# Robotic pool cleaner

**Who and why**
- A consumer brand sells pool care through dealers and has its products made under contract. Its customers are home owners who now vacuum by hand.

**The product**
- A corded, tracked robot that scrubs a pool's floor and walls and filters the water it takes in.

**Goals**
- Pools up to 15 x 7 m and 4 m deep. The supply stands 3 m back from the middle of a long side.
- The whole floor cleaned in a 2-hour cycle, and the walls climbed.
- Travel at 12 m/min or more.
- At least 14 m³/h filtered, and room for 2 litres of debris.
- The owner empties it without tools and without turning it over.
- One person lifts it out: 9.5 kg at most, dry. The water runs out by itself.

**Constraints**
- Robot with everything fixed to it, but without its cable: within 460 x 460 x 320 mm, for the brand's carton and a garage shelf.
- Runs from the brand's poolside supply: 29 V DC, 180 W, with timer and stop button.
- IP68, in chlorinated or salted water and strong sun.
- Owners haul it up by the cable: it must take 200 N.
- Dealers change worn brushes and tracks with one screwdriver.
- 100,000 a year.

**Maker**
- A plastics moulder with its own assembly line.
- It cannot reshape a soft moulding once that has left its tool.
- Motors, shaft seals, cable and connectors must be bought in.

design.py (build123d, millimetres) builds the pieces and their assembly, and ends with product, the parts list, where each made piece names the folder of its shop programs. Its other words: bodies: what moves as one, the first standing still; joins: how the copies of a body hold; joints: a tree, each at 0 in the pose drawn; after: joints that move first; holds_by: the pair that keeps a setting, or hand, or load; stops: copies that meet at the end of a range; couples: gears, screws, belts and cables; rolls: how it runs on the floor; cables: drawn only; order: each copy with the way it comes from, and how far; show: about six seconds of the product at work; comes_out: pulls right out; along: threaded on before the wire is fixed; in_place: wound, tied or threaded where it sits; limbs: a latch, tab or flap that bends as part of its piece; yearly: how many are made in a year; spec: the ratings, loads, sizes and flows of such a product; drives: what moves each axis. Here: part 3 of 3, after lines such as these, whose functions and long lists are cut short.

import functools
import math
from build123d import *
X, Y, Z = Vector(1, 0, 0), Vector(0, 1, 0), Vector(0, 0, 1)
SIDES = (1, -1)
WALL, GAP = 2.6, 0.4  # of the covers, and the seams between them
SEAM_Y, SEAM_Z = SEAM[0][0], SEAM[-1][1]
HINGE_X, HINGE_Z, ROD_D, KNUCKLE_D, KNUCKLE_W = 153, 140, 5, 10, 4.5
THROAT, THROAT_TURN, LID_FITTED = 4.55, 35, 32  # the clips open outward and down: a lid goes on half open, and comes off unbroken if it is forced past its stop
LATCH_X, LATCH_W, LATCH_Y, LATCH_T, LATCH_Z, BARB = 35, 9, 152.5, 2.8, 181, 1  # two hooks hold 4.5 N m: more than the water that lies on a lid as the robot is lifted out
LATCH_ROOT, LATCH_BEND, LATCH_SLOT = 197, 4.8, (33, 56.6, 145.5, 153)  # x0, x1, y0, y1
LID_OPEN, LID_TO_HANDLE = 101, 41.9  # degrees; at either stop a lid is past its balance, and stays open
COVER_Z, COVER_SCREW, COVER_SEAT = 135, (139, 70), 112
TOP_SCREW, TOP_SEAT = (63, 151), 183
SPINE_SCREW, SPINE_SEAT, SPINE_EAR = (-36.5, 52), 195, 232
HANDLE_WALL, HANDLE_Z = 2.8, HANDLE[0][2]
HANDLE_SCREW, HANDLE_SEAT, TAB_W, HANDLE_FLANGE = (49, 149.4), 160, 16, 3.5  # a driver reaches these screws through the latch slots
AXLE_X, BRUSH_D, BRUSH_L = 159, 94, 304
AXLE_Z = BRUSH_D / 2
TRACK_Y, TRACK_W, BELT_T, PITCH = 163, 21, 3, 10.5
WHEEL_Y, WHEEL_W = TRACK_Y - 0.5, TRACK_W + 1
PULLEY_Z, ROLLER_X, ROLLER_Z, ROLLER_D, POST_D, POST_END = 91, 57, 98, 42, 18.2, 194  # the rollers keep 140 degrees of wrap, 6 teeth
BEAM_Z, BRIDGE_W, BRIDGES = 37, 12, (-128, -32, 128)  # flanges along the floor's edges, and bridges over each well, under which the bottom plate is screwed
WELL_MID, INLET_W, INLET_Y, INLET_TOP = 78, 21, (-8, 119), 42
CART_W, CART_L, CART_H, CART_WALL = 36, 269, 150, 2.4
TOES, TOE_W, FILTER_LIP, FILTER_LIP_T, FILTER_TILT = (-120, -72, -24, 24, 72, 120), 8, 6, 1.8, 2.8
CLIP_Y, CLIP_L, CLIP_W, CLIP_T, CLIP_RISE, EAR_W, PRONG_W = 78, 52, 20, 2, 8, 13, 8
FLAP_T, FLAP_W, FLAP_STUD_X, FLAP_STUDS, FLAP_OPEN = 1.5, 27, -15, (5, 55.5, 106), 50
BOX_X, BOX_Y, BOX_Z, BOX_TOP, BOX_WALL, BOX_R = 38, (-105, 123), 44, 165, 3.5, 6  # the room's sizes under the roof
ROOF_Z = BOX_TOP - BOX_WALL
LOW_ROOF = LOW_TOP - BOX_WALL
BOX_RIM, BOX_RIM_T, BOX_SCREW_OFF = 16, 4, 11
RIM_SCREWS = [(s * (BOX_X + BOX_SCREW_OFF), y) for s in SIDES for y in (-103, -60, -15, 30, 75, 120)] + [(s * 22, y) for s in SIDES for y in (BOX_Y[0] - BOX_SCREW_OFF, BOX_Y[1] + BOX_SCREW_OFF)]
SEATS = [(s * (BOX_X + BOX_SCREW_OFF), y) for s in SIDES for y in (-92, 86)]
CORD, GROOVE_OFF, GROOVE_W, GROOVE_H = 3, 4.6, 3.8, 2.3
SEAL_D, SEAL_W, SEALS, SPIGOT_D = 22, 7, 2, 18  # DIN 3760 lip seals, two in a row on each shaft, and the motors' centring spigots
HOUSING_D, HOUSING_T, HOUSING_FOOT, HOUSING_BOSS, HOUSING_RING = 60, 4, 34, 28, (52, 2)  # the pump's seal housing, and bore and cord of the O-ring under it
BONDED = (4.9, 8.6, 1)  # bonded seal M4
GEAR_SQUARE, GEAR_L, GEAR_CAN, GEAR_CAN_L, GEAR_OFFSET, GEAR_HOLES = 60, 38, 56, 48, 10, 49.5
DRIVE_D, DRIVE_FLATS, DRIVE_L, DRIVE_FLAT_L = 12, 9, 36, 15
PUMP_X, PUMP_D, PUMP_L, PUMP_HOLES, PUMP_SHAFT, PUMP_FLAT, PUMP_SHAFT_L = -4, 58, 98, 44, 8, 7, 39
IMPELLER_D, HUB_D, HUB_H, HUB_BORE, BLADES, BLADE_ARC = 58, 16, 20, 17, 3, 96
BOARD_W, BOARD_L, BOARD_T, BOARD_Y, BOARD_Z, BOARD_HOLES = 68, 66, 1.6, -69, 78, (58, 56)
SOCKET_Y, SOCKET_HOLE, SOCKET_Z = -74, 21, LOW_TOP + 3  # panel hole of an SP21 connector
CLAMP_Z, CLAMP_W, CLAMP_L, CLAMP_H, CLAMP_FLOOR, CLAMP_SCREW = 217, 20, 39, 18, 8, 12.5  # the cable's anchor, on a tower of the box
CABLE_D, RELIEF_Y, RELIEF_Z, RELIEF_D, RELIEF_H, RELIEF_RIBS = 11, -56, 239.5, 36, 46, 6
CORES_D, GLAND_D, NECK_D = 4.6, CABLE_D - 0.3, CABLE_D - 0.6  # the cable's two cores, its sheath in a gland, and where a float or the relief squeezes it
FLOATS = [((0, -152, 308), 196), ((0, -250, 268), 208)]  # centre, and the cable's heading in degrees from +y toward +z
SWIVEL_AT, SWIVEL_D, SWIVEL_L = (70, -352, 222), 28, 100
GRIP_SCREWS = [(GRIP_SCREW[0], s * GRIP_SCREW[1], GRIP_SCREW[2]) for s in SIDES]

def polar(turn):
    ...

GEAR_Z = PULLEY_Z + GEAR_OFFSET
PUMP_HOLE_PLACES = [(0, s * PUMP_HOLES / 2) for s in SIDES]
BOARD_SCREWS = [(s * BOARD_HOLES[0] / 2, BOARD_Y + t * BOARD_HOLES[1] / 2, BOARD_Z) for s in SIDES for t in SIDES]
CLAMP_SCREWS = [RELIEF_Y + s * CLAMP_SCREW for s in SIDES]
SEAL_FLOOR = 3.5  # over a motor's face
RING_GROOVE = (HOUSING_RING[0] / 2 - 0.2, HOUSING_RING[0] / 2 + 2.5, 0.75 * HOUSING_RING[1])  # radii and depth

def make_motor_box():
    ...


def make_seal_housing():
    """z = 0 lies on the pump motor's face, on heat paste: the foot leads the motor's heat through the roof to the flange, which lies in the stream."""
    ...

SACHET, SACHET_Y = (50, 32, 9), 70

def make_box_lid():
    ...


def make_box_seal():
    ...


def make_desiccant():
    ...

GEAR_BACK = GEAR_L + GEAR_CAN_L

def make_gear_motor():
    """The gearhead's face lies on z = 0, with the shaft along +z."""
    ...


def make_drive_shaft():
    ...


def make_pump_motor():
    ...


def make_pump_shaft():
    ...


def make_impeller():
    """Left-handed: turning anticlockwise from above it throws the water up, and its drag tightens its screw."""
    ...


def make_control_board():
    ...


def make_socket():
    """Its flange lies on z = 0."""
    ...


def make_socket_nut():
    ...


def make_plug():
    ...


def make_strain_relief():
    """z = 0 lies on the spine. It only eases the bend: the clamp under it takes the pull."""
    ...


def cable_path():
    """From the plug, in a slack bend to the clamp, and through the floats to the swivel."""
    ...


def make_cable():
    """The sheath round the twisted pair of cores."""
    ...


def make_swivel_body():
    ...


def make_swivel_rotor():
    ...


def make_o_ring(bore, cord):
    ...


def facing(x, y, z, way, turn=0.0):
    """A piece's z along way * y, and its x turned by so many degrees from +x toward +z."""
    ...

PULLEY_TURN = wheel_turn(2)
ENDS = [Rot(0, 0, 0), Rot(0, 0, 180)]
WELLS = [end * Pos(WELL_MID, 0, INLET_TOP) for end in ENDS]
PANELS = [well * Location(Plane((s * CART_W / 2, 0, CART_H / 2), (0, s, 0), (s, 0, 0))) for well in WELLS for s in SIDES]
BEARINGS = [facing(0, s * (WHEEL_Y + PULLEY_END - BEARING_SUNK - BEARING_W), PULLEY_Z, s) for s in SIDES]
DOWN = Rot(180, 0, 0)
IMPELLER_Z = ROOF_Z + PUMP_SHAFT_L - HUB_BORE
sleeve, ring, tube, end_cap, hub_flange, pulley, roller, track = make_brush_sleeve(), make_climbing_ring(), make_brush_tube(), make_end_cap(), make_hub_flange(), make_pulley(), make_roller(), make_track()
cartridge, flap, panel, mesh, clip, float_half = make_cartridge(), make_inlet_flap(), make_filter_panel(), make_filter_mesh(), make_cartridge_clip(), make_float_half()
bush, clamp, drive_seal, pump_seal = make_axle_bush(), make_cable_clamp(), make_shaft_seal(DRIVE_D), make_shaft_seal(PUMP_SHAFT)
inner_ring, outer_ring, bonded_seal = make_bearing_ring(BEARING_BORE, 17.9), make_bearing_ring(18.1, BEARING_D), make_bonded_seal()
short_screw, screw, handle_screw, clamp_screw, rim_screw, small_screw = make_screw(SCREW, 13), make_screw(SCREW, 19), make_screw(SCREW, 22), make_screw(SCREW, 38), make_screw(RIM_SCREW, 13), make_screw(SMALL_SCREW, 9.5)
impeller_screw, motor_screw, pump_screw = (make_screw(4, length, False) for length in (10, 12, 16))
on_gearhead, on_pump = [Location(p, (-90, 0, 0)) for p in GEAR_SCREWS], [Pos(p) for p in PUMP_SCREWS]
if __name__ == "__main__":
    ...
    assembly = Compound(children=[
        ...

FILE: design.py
        *[facing(0, s * WHEEL_Y, PULLEY_Z, s, PULLEY_TURN) * pulley for s in SIDES],  # Pulley
        *[place * inner_ring for place in BEARINGS],  # Bearing inner ring
        *[place * outer_ring for place in BEARINGS],  # Bearing outer ring
        *[facing(t * ROLLER_X, s * (WHEEL_Y + WHEEL_W / 2), ROLLER_Z, s) * roller for s in SIDES for t in SIDES],  # Roller
        *[well * cartridge for well in WELLS],  # Cartridge
        *[well * Pos(0, 0, CART_WALL) * flap for well in WELLS],  # Inlet flap
        *[place * panel for place in PANELS],  # Filter panel
        *[place * mesh for place in PANELS],  # Filter mesh
        *[well * Pos(0, s * CLIP_Y, CART_H) * clip for well in WELLS for s in SIDES],  # Cartridge clip
        Location() * make_motor_box(),  # Motor box-1
        Location() * make_box_lid(),  # Box lid-1
        Pos(0, 0, BOX_Z + GROOVE_H / 2) * make_box_seal(),  # Box seal-1
        Pos(0, SACHET_Y, BOX_Z + SACHET[2] / 2) * make_desiccant(),  # Desiccant-1
        facing(0, BOX_Y[1], PULLEY_Z, 1, 180) * make_gear_motor(),  # Gear motor-1
        facing(0, BOX_Y[1], PULLEY_Z, 1, PULLEY_TURN) * make_drive_shaft(),  # Drive shaft-1
        *[facing(0, BOX_Y[1] + SEAL_FLOOR + k * SEAL_W, PULLEY_Z, 1) * drive_seal for k in range(SEALS)],  # Drive seal
        Pos(PUMP_X, 0, ROOF_Z) * make_pump_motor(),  # Pump motor-1
        Pos(PUMP_X, 0, ROOF_Z) * make_pump_shaft(),  # Pump shaft-1
        Pos(PUMP_X, 0, ROOF_Z) * make_seal_housing(),  # Seal housing-1
        Pos(PUMP_X, 0, BOX_TOP - RING_GROOVE[2] / 2) * make_o_ring(*HOUSING_RING),  # Housing seal-1
        *[Pos(PUMP_X, 0, ROOF_Z + SEAL_FLOOR + k * SEAL_W) * pump_seal for k in range(SEALS)],  # Pump seal
        Pos(PUMP_X, 0, IMPELLER_Z) * make_impeller(),  # Impeller-1
        Pos(PUMP_X, 0, IMPELLER_Z + HUB_H) * impeller_screw,  # Impeller screw-1
        *[place * Pos(0, 0, BONDED[2]) * motor_screw for place in on_gearhead],  # Motor screw
        *[place * Pos(0, 0, BONDED[2]) * pump_screw for place in on_pump],  # Pump screw
        *[place * bonded_seal for place in on_gearhead + on_pump],  # Screw seal
        Pos(0, BOARD_Y, BOARD_Z) * DOWN * make_control_board(),  # Control board-1
        *[Pos(x, y, z - BOARD_T) * DOWN * small_screw for x, y, z in BOARD_SCREWS],  # Board screw
        Pos(0, SOCKET_Y, SOCKET_Z) * make_socket(),  # Socket-1
        Pos(0, SOCKET_Y, SOCKET_Z - 0.78) * make_o_ring(SOCKET_HOLE, 2),  # Socket seal-1
        Pos(0, SOCKET_Y, LOW_ROOF) * make_socket_nut(),  # Socket nut-1
        Pos(0, SOCKET_Y, SOCKET_Z) * make_plug(),  # Plug-1
        *[Pos(x, y, BOX_Z - BOX_WALL) * DOWN * rim_screw for x, y in RIM_SCREWS],  # Rim screw
        *[Pos(x, y, BOX_Z + BOX_RIM_T) * screw for x, y in SEATS],  # Seat screw
        *[end * Pos(WELL_MID, y, BEAM_Z) * short_screw for end in ENDS for y in BRIDGES],  # Plate screw
        *[Pos(s * COVER_SCREW[0], t * COVER_SCREW[1], COVER_SEAT + WALL) * short_screw for s in SIDES for t in SIDES],  # Cover screw
        *[Pos(s * HANDLE_SCREW[0], t * HANDLE_SCREW[1], HANDLE_Z - 0.05) * handle_screw for s in SIDES for t in SIDES],  # Handle screw
        *[Pos(x, y, z + 4) * small_screw for x, y, z in GRIP_SCREWS],  # Grip screw
        *[Pos(s * TOP_SCREW[0], t * TOP_SCREW[1], TOP_SEAT + 3) * short_screw for s in SIDES for t in SIDES],  # Top screw
        Pos(*SPINE_SCREW, SPINE_SEAT + 3) * short_screw,  # Spine screw-1
        *[Pos(0, RELIEF_Y, CLAMP_Z) * end * clamp for end in ENDS],  # Cable clamp
        *[Pos(-CLAMP_FLOOR, y, CLAMP_Z) * Rot(0, -90, 0) * clamp_screw for y in CLAMP_SCREWS],  # Clamp screw
        Pos(0, RELIEF_Y, RELIEF_Z) * make_strain_relief(),  # Strain relief-1
        *[Pos(at) * Rot(slope - 90, 0, 0) * flip * float_half for at, slope in FLOATS for flip in (Rot(0, 0, 0), DOWN)],  # Float half
        Location() * make_cable(),  # Cable-1
        Pos(SWIVEL_AT) * Rot(0, 90, 0) * make_swivel_body(),  # Swivel body-1
        Pos(SWIVEL_AT) * Rot(0, 90, 0) * make_swivel_rotor(),  # Swivel rotor-1
    ])


def copies(name, *numbers):
    return [f"{name}-{n}" for n in numbers]


def each(name, count):
    return copies(name, *range(1, count + 1))


def put(names, way, travel):
    return {"put": [names] if isinstance(names, str) else names, "from": list(way), "travel": travel}


def made(name, material, finish, **more):
    return {name: {"folder": name.lower().replace(" ", "_"), "material": material, "finish": finish, **more}}


def stainless(name, size):
    return {name: {"bought": size, "material": "stainless steel 316", "finish": "stainless steel"}}


def tapped(x, y, z, depth=10, d=4, pitch=0.7, male=False):
    return {"male": male, "d": d, "pitch": pitch, "from": [x, y, z], "to": [x, y, z - depth]}


def hinge(name, at, axis, **more):
    return {"name": name, "type": "hinge", "on": "frame", "moves": name, "at": list(at), "axis": list(axis), **more}


def lead(d, finish, *points):
    """A cable on the frame through (point, heading) pairs."""
    return {"d": d, "finish": finish, "through": [["frame", list(p), list(way)] for p, way in points]}


def brush_parts(n):
    pair = (2 * n - 1, 2 * n)
    return [f"Brush tube-{n}", f"Brush sleeve-{n}", *(c for name in ("Climbing ring", "End cap", "Hub flange", "Hub screw") for c in copies(name, *pair))]


def brush_steps(n):
    steps = [{"put": [f"Brush tube-{n}"]}, {"put": [f"Brush sleeve-{n}"], "in_place": "opened"}]
    for k, way in ((2 * n - 1, Y), (2 * n, -Y)):
        steps += [put(f"{name}-{k}", way, 60) for name in ("Climbing ring", "End cap", "Hub flange", "Hub screw", "Axle bush")]
    return steps


def cartridge_parts(n):
    return [f"Cartridge-{n}", f"Inlet flap-{n}", *(c for name in ("Filter panel", "Filter mesh", "Cartridge clip") for c in copies(name, 2 * n - 1, 2 * n))]


def cartridge_steps(n, s):
    steps = [{"put": [f"Cartridge-{n}"]}, {"put": [f"Inlet flap-{n}"], "path": [[0, 0, 10], [s * 50, 0, 0]]}]
    for k, way in ((2 * n - 1, s), (2 * n, -s)):
        steps += [{"group": f"panel {k}", "steps": [{"put": [f"Filter mesh-{k}"]}, put(f"Filter panel-{k}", X * way, 10)]},
                  {"put": [f"@panel {k}"], "turn": {"at": [s * WELL_MID + way * CART_W / 2, 0, INLET_TOP], "axis": [0, way, 0], "angle": FILTER_TILT}, "path": [[0, 0, 3], [way * 20, 0, 0]]}]
    return [*steps, put(copies("Cartridge clip", 2 * n - 1, 2 * n), Z, 30)]


def lid_step(n, s):
    off = polar(math.radians(LID_FITTED + THROAT_TURN)) * 3.5
    return {"put": [f"Lid-{n}"], "turn": {"at": [s * HINGE_X, 0, HINGE_Z], "axis": [0, s, 0], "angle": LID_FITTED}, "path": [[-s * off.X, 0, off.Y], [0, 0, 8], [-s * 30, 0, 54], [0, 0, 120]]}


def flap_limb(n, end, s):
    """The stream bends an inlet flap up, beside its studs."""
    root = FLAP_STUD_X + 3
    return {"name": f"{end} flap", "of": f"Inlet flap-{n}", "box": [[root, INLET_Y[0] - 5, -0.5], [FLAP_W, INLET_Y[1] + 5, FLAP_T + 0.5]],
            "at": [s * (WELL_MID + root), 0, INLET_TOP + CART_WALL + FLAP_T / 2], "axis": [0, -s, 0], "range": [0, FLAP_OPEN]}

def latches(n, end, s):
    """The two hooks of a lid; they bend inward about their roots."""
    back, nose = LATCH_Y - LATCH_T - 1, LATCH_SLOT[3] + BARB + 0.2
    return [{"name": f"{end} latch {name}", "of": f"Lid-{n}", "box": [[LATCH_X - 1, min(t * back, t * nose), LATCH_Z - 5], [LATCH_X + LATCH_W + 1, max(t * back, t * nose), LATCH_ROOT - 0.5]],
             "at": [s * LATCH_X, s * t * (LATCH_Y - LATCH_T / 2), LATCH_ROOT], "axis": [-s * t, 0, 0], "range": [0, LATCH_BEND]} for name, t in (("a", 1), ("b", -1))]


WHITE, BLACK, BLUE, GREY = "#ecece8 plastic", "#0e0e10 plastic", "#1478c8 plastic", "#8f9294 rubber"
ENDS_NAMED, OPENS = [(1, "front", 1), (2, "rear", -1)], {"front": LID_TO_HANDLE, "rear": LID_OPEN}
ROLLERS = [(f"roller {k + 1}", t * ROLLER_X, s) for k, (s, t) in enumerate((s, t) for s in SIDES for t in SIDES)]
GEAR_MOTOR, PUMP_MOTOR = "DC gear motor 60 mm, 24 V 25 W, spur gearbox 50:1, 60 rpm, 3 N m", "DC motor 58 mm, 24 V 80 W, 2800 rpm, 0.27 N m"
CONNECTOR, SWIVEL = "circular connector SP21, 2 poles, IP68, 30 V 10 A", "slip ring cable swivel, 2 poles, IP68, 30 V 10 A"
BOARD_FACE = BOARD_Z - BOARD_T
# Place on the board and pitch of three unlike plugs: supply (JST VH, three ways, the middle one empty), gear motor (JST XH), pump motor (JST VH, two ways)
TERMINALS = {"J1": (0, -26, 7.92), "J2": (17.6, -26, 2.5), "J3": (-17, -26, 3.96)}


def terminal(name, pole):
    x, y, pitch = TERMINALS[name]
    return Vector(x + pole * pitch / 2, BOARD_Y - y, BOARD_FACE - 10)


POOL_CABLE = [((235, -270, 230), Y), ((285, -113, 240), (0.68, 0.73, 0)), ((396, -19, 240), (0.8, 0.6, 0))]  # the first half metre of the 18 m to the supply
SPLICE, TAIL = [POOL_CABLE[-1], ((418, -2, 240), (0.8, 0.6, 0))], ((460, 28, 240), (0.8, 0.6, 0))  # a shrink sleeve ends the floating sheath, and the plain cable runs on
SHEATH, LEADS = cable_path(), [(1, "red plastic"), (-1, "black plastic")]

product = {
    "name": "Robotic pool cleaner",
    "yearly": 100000,
    "pieces": {
        **made("Frame", "ABS", WHITE), **made("Bottom plate", "ABS", WHITE), **made("Drain disc", "rubber EPDM", "black rubber"), **made("Trim float", "foam", "white foam"), **made("Top float", "foam", "black foam"),
        **made("Side panel", "ASA", BLACK), **made("End cover", "ASA", BLACK), **made("Lid", "ASA", BLACK), **made("Hinge rod", "stainless steel 316", "stainless steel"),
        **made("Corner cap front", "TPE", "black rubber"), **made("Corner cap rear", "TPE", "black rubber"), **made("Corner fin front", "TPE", "black rubber"), **made("Corner fin rear", "TPE", "black rubber"),
        **made("Top frame", "ASA", BLUE), **made("Grille", "ASA", BLUE), **made("Handle top", "ASA", BLUE), **made("Handle bottom", "ASA", BLUE),
        **made("Brush tube", "PVC", "grey plastic"), **made("Brush sleeve", "TPE", GREY), **made("Climbing ring", "foam", "#f2f2ee foam"), **made("End cap", "acetal (POM)", WHITE), **made("Hub flange", "acetal (POM)", WHITE),
        **made("Track", "TPU", "#b4b6b6 rubber"), **made("Pulley", "acetal (POM)", WHITE), **made("Roller", "acetal (POM)", WHITE), **made("Axle bush", "PA6", WHITE),
        **made("Cartridge", "PP", WHITE), **made("Inlet flap", "rubber EPDM", "black rubber"), **made("Filter panel", "PP", BLACK), **made("Filter mesh", "fabric", "#a9adb0 fabric"), **made("Cartridge clip", "acetal (POM)", WHITE),
        **made("Motor box", "PBT-GF30", "#1c1c1e plastic"), **made("Box lid", "PBT-GF30", "#1c1c1e plastic"), **made("Impeller", "PP-GF30", "#e6d9a8 plastic"), **made("Control board", "FR4", "green plastic"),
        **made("Seal housing", "brass CW617N", "nickel"), **made("Cable clamp", "PBT-GF30", "#1c1c1e plastic"), **made("Strain relief", "TPE", "black rubber"), **made("Float half", "PP", "#17418f plastic"),
        "Gear motor": {"bought": GEAR_MOTOR, "material": "steel and zinc", "finish": "steel", "grams": 1100, "threads": [tapped(s * GEAR_HOLES / 2, GEAR_OFFSET + t * GEAR_HOLES / 2, 0) for s in SIDES for t in SIDES]},
        "Drive shaft": {"bought": GEAR_MOTOR, "material": "stainless steel 316", "finish": "stainless steel", "grams": 47},
        "Pump motor": {"bought": PUMP_MOTOR, "material": "steel and copper", "finish": "blackened steel", "grams": 1150, "threads": [tapped(x, y, 0) for x, y in PUMP_HOLE_PLACES]},
        "Pump shaft": {"bought": PUMP_MOTOR, "material": "stainless steel 316", "finish": "stainless steel", "grams": 46, "threads": [tapped(0, 0, PUMP_SHAFT_L)]},
        "Drive seal": {"bought": "rotary shaft seal 12 x 22 x 7, type A, nbr, stainless spring", "material": "rubber NBR", "finish": "black rubber", "grams": 4.1},
        "Pump seal": {"bought": "rotary shaft seal 8 x 22 x 7, type A, nbr, stainless spring", "material": "rubber NBR", "finish": "black rubber", "grams": 4.5},
        "Box seal": {"bought": "O-ring 196 x 3, EPDM", "material": "rubber EPDM", "finish": "black rubber", "grams": 5},
        "Screw seal": {"bought": "bonded seal M4, 4.9 x 8.6 x 1, stainless ring, EPDM lip", "material": "stainless steel 316", "finish": "stainless steel", "grams": 0.2},
        "Housing seal": {"bought": "ORING 52x2", "material": "rubber EPDM"},
        "Socket seal": {"bought": "ORING 21x2", "material": "rubber EPDM"},
        "Socket": {"bought": CONNECTOR + ", panel socket", "material": "PA6", "finish": "black plastic", "grams": 16, "threads": [tapped(0, 0, -3, 13, SOCKET_HOLE, 1, True), tapped(0, 0, 15, 10, 24, 1.5, True)]},
        "Socket nut": {"bought": "panel nut M21 x 1", "material": "PA6", "finish": "black plastic", "grams": 2, "threads": [tapped(0, 0, 0, 5, SOCKET_HOLE, 1)]},
        "Plug": {"bought": CONNECTOR + ", cable plug", "material": "PA6", "finish": "white plastic", "grams": 28, "threads": [tapped(0, 0, 15, 10, 24, 1.5)]},
        "Cable": {"bought": "floating cable 2 x 1.5 mm2, 11 mm, foamed TPE sheath, 30 V 10 A", "material": "TPE", "finish": "#1c4f9c plastic", "grams": 45},
        "Swivel body": {"bought": SWIVEL, "material": "acetal (POM)", "finish": "white plastic", "grams": 55},
        "Swivel rotor": {"bought": SWIVEL, "material": "acetal (POM)", "finish": "white plastic", "grams": 25},
        "Desiccant": {"bought": "silica gel sachet 10 g, self-adhesive", "material": "felt", "finish": "#c9a06a paper", "grams": 10},
        **stainless("Bearing inner ring", "BEARING 6802"), **stainless("Bearing outer ring", "BEARING 6802"),
        **stainless("Hub screw", "TAPPING 4.2x13"), **stainless("Cover screw", "TAPPING 4.2x13"), **stainless("Top screw", "TAPPING 4.2x13"), **stainless("Seat screw", "TAPPING 4.2x19"),
        **stainless("Handle screw", "TAPPING 4.2x22"), **stainless("Spine screw", "TAPPING 4.2x13"), **stainless("Rim screw", "TAPPING 3.5x13"), **stainless("Plate screw", "TAPPING 4.2x13"), **stainless("Clamp screw", "TAPPING 4.2x38"),
        **stainless("Board screw", "TAPPING 2.9x9.5"), **stainless("Grip screw", "TAPPING 2.9x9.5"),
        **stainless("Motor screw", "ISO7045 M4x12"), **stainless("Pump screw", "ISO7045 M4x16"), **stainless("Impeller screw", "ISO7045 M4x10"),  # the M4 screws have a locking patch
    },
    "bodies": {
        "frame": ["Frame-1"],
        "drive": ["Pulley-1", "Drive shaft-1", "Bearing outer ring-1"],
        "idler": ["Pulley-2", "Bearing outer ring-2"],
        **{name: [f"Roller-{k + 1}"] for k, (name, x, s) in enumerate(ROLLERS)},
        **{f"{end} brush": brush_parts(n) for n, end, s in ENDS_NAMED},
        "impeller": ["Impeller-1", "Pump shaft-1", "Impeller screw-1"],
        **{f"{end} lid": [f"Lid-{n}", f"Hinge rod-{n}"] for n, end, s in ENDS_NAMED},
        **{f"{end} cartridge": cartridge_parts(n) for n, end, s in ENDS_NAMED},
        "swivel": ["Swivel rotor-1"],
    },
    "joins": [
        ["Bottom plate-1", "Frame-1", "snap"], ["Grille-1", "Top frame-1", "snap"], ["Strain relief-1", "Top frame-1", "snap"], ["Handle top-1", "Handle bottom-1", "weld"],
        ["Top float-1", "Motor box-1", "press"], ["Desiccant-1", "Box lid-1", "glue"],
        ["Float half-1", "Float half-2", "weld"], ["Float half-3", "Float half-4", "weld"], *([name, "Cable-1", "press"] for name in ("Plug-1", "Strain relief-1", "Swivel body-1", *each("Float half", 4))),
        *([f"Corner {kind} {end}-1", f"Side panel-{n}", "snap"] for n, kind in ((1, "fin"), (2, "cap")) for end in ("front", "rear")),
        *(join for n in (1, 2) for join in (
            [f"Drain disc-{n}", "Bottom plate-1", "snap"], [f"Side panel-{n}", "Frame-1", "snap"], [f"Lid-{n}", f"Hinge rod-{n}", "snap"], [f"Inlet flap-{n}", f"Cartridge-{n}", "snap"],
            [f"Bearing outer ring-{n}", f"Pulley-{n}", "snap"], [f"Trim float-{n}", "Frame-1", "press"], [f"Brush sleeve-{n}", f"Brush tube-{n}", "snap"],
            [f"Drive seal-{n}", "Motor box-1", "press"], [f"Pump seal-{n}", "Seal housing-1", "press"])),
        *(join for k, n in ((1, 1), (2, 1), (3, 2), (4, 2)) for join in (
            [f"Climbing ring-{k}", f"Brush sleeve-{n}", "press"], [f"End cap-{k}", f"Brush tube-{n}", "press"], [f"Filter panel-{k}", f"Filter mesh-{k}", "overmould"], [f"Cartridge clip-{k}", f"Cartridge-{n}", "snap"])),
    ],
    "joints": [
        hinge("drive", (0, TRACK_Y, PULLEY_Z), Y), hinge("idler", (0, -TRACK_Y, PULLEY_Z), Y),
        *(hinge(name, (x, s * (TRACK_Y + TRACK_W / 2), ROLLER_Z), Y) for name, x, s in ROLLERS),
        *(hinge(f"{end} brush", (s * AXLE_X, 0, AXLE_Z), Y) for n, end, s in ENDS_NAMED),
        hinge("impeller", (PUMP_X, 0, IMPELLER_Z), Z),
        *(hinge(f"{end} lid", (s * HINGE_X, 0, HINGE_Z), Y * s, range=[0, OPENS[end]], holds_by="hand", after={f"{end} latch {k}": LATCH_BEND for k in "ab"}) for n, end, s in ENDS_NAMED),  # no finger presses the latches; a pull of 40 N on the lid bends them back by their ramps
        *({"name": f"{end} cartridge", "type": "slide", "on": "frame", "moves": f"{end} cartridge", "at": [s * WELL_MID, 0, INLET_TOP], "axis": [0, 0, 1], "range": [0, 200], "comes_out": True, "holds_by": "hand",
           "after": {f"{end} lid": OPENS[end]}} for n, end, s in ENDS_NAMED),
        hinge("swivel", SWIVEL_AT, X),
    ],
    "limbs": [limb for n, end, s in ENDS_NAMED for limb in (*latches(n, end, s), flap_limb(n, end, s))],
    "stops": [{"joint": "rear lid", "at": LID_OPEN, "between": ["Lid-2", "End cover-2"]}, {"joint": "front lid", "at": LID_TO_HANDLE, "between": ["Lid-1", "Handle bottom-1"]},
              *({"joint": f"{end} lid", "at": 0, "between": [f"Lid-{n}", "Top frame-1"]} for n, end, s in ENDS_NAMED),
              *({"joint": f"{end} cartridge", "at": 0, "between": [f"Cartridge-{n}", "Bottom plate-1"]} for n, end, s in ENDS_NAMED)],
    "couples": [
        {"follows": "front brush", "drive": "drive", "between": ["End cap-1", "Pulley-1"], "belt": "Track-1"},
        {"follows": "rear brush", "drive": "drive", "between": ["End cap-3", "Pulley-1"], "belt": "Track-1"},
        {"follows": "idler", "drive": "front brush", "between": ["Pulley-2", "End cap-2"], "belt": "Track-2"},
        *({"follows": f"roller {k}", "drive": drive, "between": [f"Roller-{k}", wheel], "belt": f"Track-{n}", "crossed": True}
          for k, drive, wheel, n in ((1, "drive", "Pulley-1", 1), (2, "drive", "Pulley-1", 1), (3, "front brush", "End cap-2", 2), (4, "rear brush", "End cap-4", 2))),
    ],
    "rolls": {"along": [1, 0, 0], "wheels": [["front brush", "Climbing ring-1"], ["front brush", "Climbing ring-2"], ["rear brush", "Climbing ring-3"], ["rear brush", "Climbing ring-4"]], "driven_by": "front brush"},
    "drives": [{"joint": "drive", "by": ["Gear motor-1", "Drive shaft-1"], "rated": 3, "peak": 6, "speed": 360, "brake": False},
               {"joint": "impeller", "by": ["Pump motor-1", "Pump shaft-1"], "rated": 0.27, "peak": 0.6, "speed": 16800, "brake": False}],
    # Supply: 29 V, 6.2 A at most, from the poolside box, which holds the timer and the stop button that cuts it; two cores of the floating cable, through swivel, Cable-1, plug and socket, to J1 and an 8 A fuse.
    # 5 V, 50 mA: regulator U1, for the pump's gate driver. 3.3 V, 20 mA: regulator U4, for the controller U2, the tilt sensor U6, the shunt amplifier U7 and the thermistor R9, which all sit on the board.
    # Gear motor, 24 V mean, 1.4 A, held to 3 A: reversing bridge U3 with shunt R5, by which U2 sees a jam and backs off or stops; J2, two leads.
    # Pump motor, 24 V mean, 4.2 A: transistor Q1 with freewheel diode and shunt R1, which U2 reads through U7; J3, two leads.
    "cables": [
        lead(CORES_D, "black plastic", *((SHEATH @ (k / 40), SHEATH % (k / 40)) for k in range(41))),
        {"d": CABLE_D, "finish": "#1c4f9c plastic", "through": [["swivel", list(Vector(SWIVEL_AT) + X * (SWIVEL_L - 6)), [1, 0, 0]], ["swivel", list(Vector(SWIVEL_AT) + X * (SWIVEL_L + 5)), [1, 0, 0]],
                                                                *(["frame", list(p), list(way)] for p, way in POOL_CABLE)]},
        lead(CABLE_D + 1, "black rubber", *SPLICE), lead(7, "black rubber", SPLICE[-1], TAIL),
        *(lead(2.2, colour, ((s * 4, SOCKET_Y, SOCKET_Z - 24), -Z), ((s * 4, SOCKET_Y + 12, BOARD_Z + 3), Y), ((s * 3, -32.5, BOARD_Z - 4), -Z), ((s * 2, -33, BOARD_Z - 14), -Z), (terminal("J1", s), Z)) for s, colour in LEADS),
        *(lead(1.8, colour, ((20, BOX_Y[1] - GEAR_BACK - 5, GEAR_Z + s * 8), -Y), ((32, 10, PULLEY_Z + s * 4), (0, -1, -1)), ((30 + s * 2, -18, BOARD_Z - 18), (0, -1, -1)), (terminal("J2", s) - Z * 6, Z), (terminal("J2", s), Z)) for s, colour in LEADS),
        *(lead(2.2, colour, ((PUMP_X + s * 14, -16, ROOF_Z - PUMP_L - 5), -Z), ((PUMP_X + s * 12 - 4, -28, ROOF_Z - PUMP_L - 12), -Y), (terminal("J3", s) - Z * 5, Z), (terminal("J3", s), Z)) for s, colour in LEADS),
    ],
    "order": [
        {"group": "motor unit", "steps": [
            {"put": ["Motor box-1"]}, put("Socket seal-1", Z, 20), put("Socket-1", Z, 40), put("Socket nut-1", -Z, 70),
            {"put": ["Gear motor-1", "Drive shaft-1"], "path": [[0, -DRIVE_L - 2, 0], [0, 0, -120]]}, put(copies("Screw seal", 1, 2, 3, 4), Y, 20), put(each("Motor screw", 4), Y, 30),
            put("Drive seal-1", Y, 40), put("Drive seal-2", Y, 40), put(["Pump motor-1", "Pump shaft-1"], -Z, 170), put("Housing seal-1", Z, 50),
            {"group": "seal housing", "steps": [{"put": ["Seal housing-1"]}, put("Pump seal-1", Z, 30), put("Pump seal-2", Z, 30)]}, put("@seal housing", Z, 50),
            put(copies("Screw seal", 5, 6), Z, 20), put(each("Pump screw", 2), Z, 30),
            put("Control board-1", -Z, 50), put(each("Board screw", 4), -Z, 50), put("Box seal-1", -Z, 20),
            {"group": "box lid", "steps": [{"put": ["Box lid-1"]}, put("Desiccant-1", Z, 20)]}, put("@box lid", -Z, 30), put(each("Rim screw", len(RIM_SCREWS)), -Z, 30),
            put("Impeller-1", Z, 30), put("Impeller screw-1", Z, 20)]},
        {"put": ["Frame-1"]},
        {"put": ["@motor unit"], "path": [[0, -19, 0], [0, 0, 160]]}, put(each("Seat screw", 4), Z, 160), put("Top float-1", Z, 40),
        *(step for n, end, s in ENDS_NAMED for step in ({"group": f"{end} brush", "steps": brush_steps(n)}, put(f"@{end} brush", X * s, 80))),
        *(step for n, way in ((1, Y), (2, -Y)) for step in (
            {"group": f"pulley {n}", "steps": [{"put": [f"Pulley-{n}"]}, put([f"Bearing outer ring-{n}", f"Bearing inner ring-{n}"], way, 20)]}, put(f"@pulley {n}", way, 60),
            {"put": [f"Track-{n}"], "in_place": "wound"}, put(copies("Roller", 2 * n - 1, 2 * n), way, 40))),
        {"group": "bottom", "steps": [{"put": ["Bottom plate-1"]}, put(each("Drain disc", 2), -Z, 20)]}, put("@bottom", -Z, 40), put(each("Plate screw", 2 * len(BRIDGES)), Z, 160), put(each("Trim float", 2), Y, 50),
        *(step for n, end, s in ENDS_NAMED for step in ({"group": f"{end} cover", "steps": [{"put": [f"End cover-{n}"]}, put(f"Hinge rod-{n}", Y, 2 * SEAM_Y + 10)]}, put(f"@{end} cover", Z, 60))),
        put(each("Cover screw", 4), Z, 60),
        *(step for n, kind, way in ((1, "fin", Y), (2, "cap", -Y)) for step in (
            {"group": f"side {n}", "steps": [{"put": [f"Side panel-{n}"]}, put([f"Corner {kind} front-1", f"Corner {kind} rear-1"], way, 30)]}, put(f"@side {n}", way, 110))),
        {"group": "handle", "steps": [{"put": ["Handle bottom-1"]}, put("Handle top-1", Z, 40), put(each("Grip screw", 2), Z, 30)]}, put("@handle", Z, 80), put(each("Handle screw", 4), Z, 60),
        put("Top frame-1", Z, 120), put(each("Top screw", 4), Z, 50), put("Spine screw-1", Z, 60), put("Grille-1", Z, 70),
        {"group": "lead", "steps": [{"put": ["Cable-1"]}, *({"put": [name], "along": "Cable-1"} for name in ("Strain relief-1", *copies("Float half", 2, 1, 4, 3))),
                                    put("Plug-1", -Z, 20), put(["Swivel body-1", "Swivel rotor-1"], X, 20)]},
        {"put": ["@lead"], "path": [[0, 0, 17], [0, RELIEF_Y - SOCKET_Y, 55], [0, 0, 80]]},
        {"put": ["Cable clamp-1"], "path": [[0, -13, 0], [-0.3, 0, -22], [0, -32, 0], [68, 0, 0], [0, 0, 80]]},
        {"put": ["Cable clamp-2"], "path": [[-60, 0, 0], [0, 0, 60]]}, put(each("Clamp screw", 2), -X, 130),
        *(step for n, end, s in ENDS_NAMED for step in ({"group": f"{end} cartridge", "steps": cartridge_steps(n, s)}, put(f"@{end} cartridge", Z, 220), lid_step(n, s))),
    ],
    "show": [{"move": {"drive": 450, "impeller": 2160, "front flap": FLAP_OPEN, "rear flap": FLAP_OPEN}, "seconds": 2, "steady": True},
             {"move": {"drive": 0, "impeller": 4320, "swivel": 180, "front flap": 0, "rear flap": 0}, "seconds": 2, "steady": True},
             {"move": {f"{end} latch {k}": LATCH_BEND for n, end, s in ENDS_NAMED for k in "ab"}, "seconds": 0.2}, {"move": {"front lid": LID_TO_HANDLE, "rear lid": 90}, "seconds": 1},
             {"move": {"front cartridge": 150, "rear cartridge": 150}, "seconds": 1}],
    "spec": {"size": [2 * AXLE_X + BRUSH_D, None, None], "grams": 8600, "volts": 29, "watts": 180, "ip": 68},
}
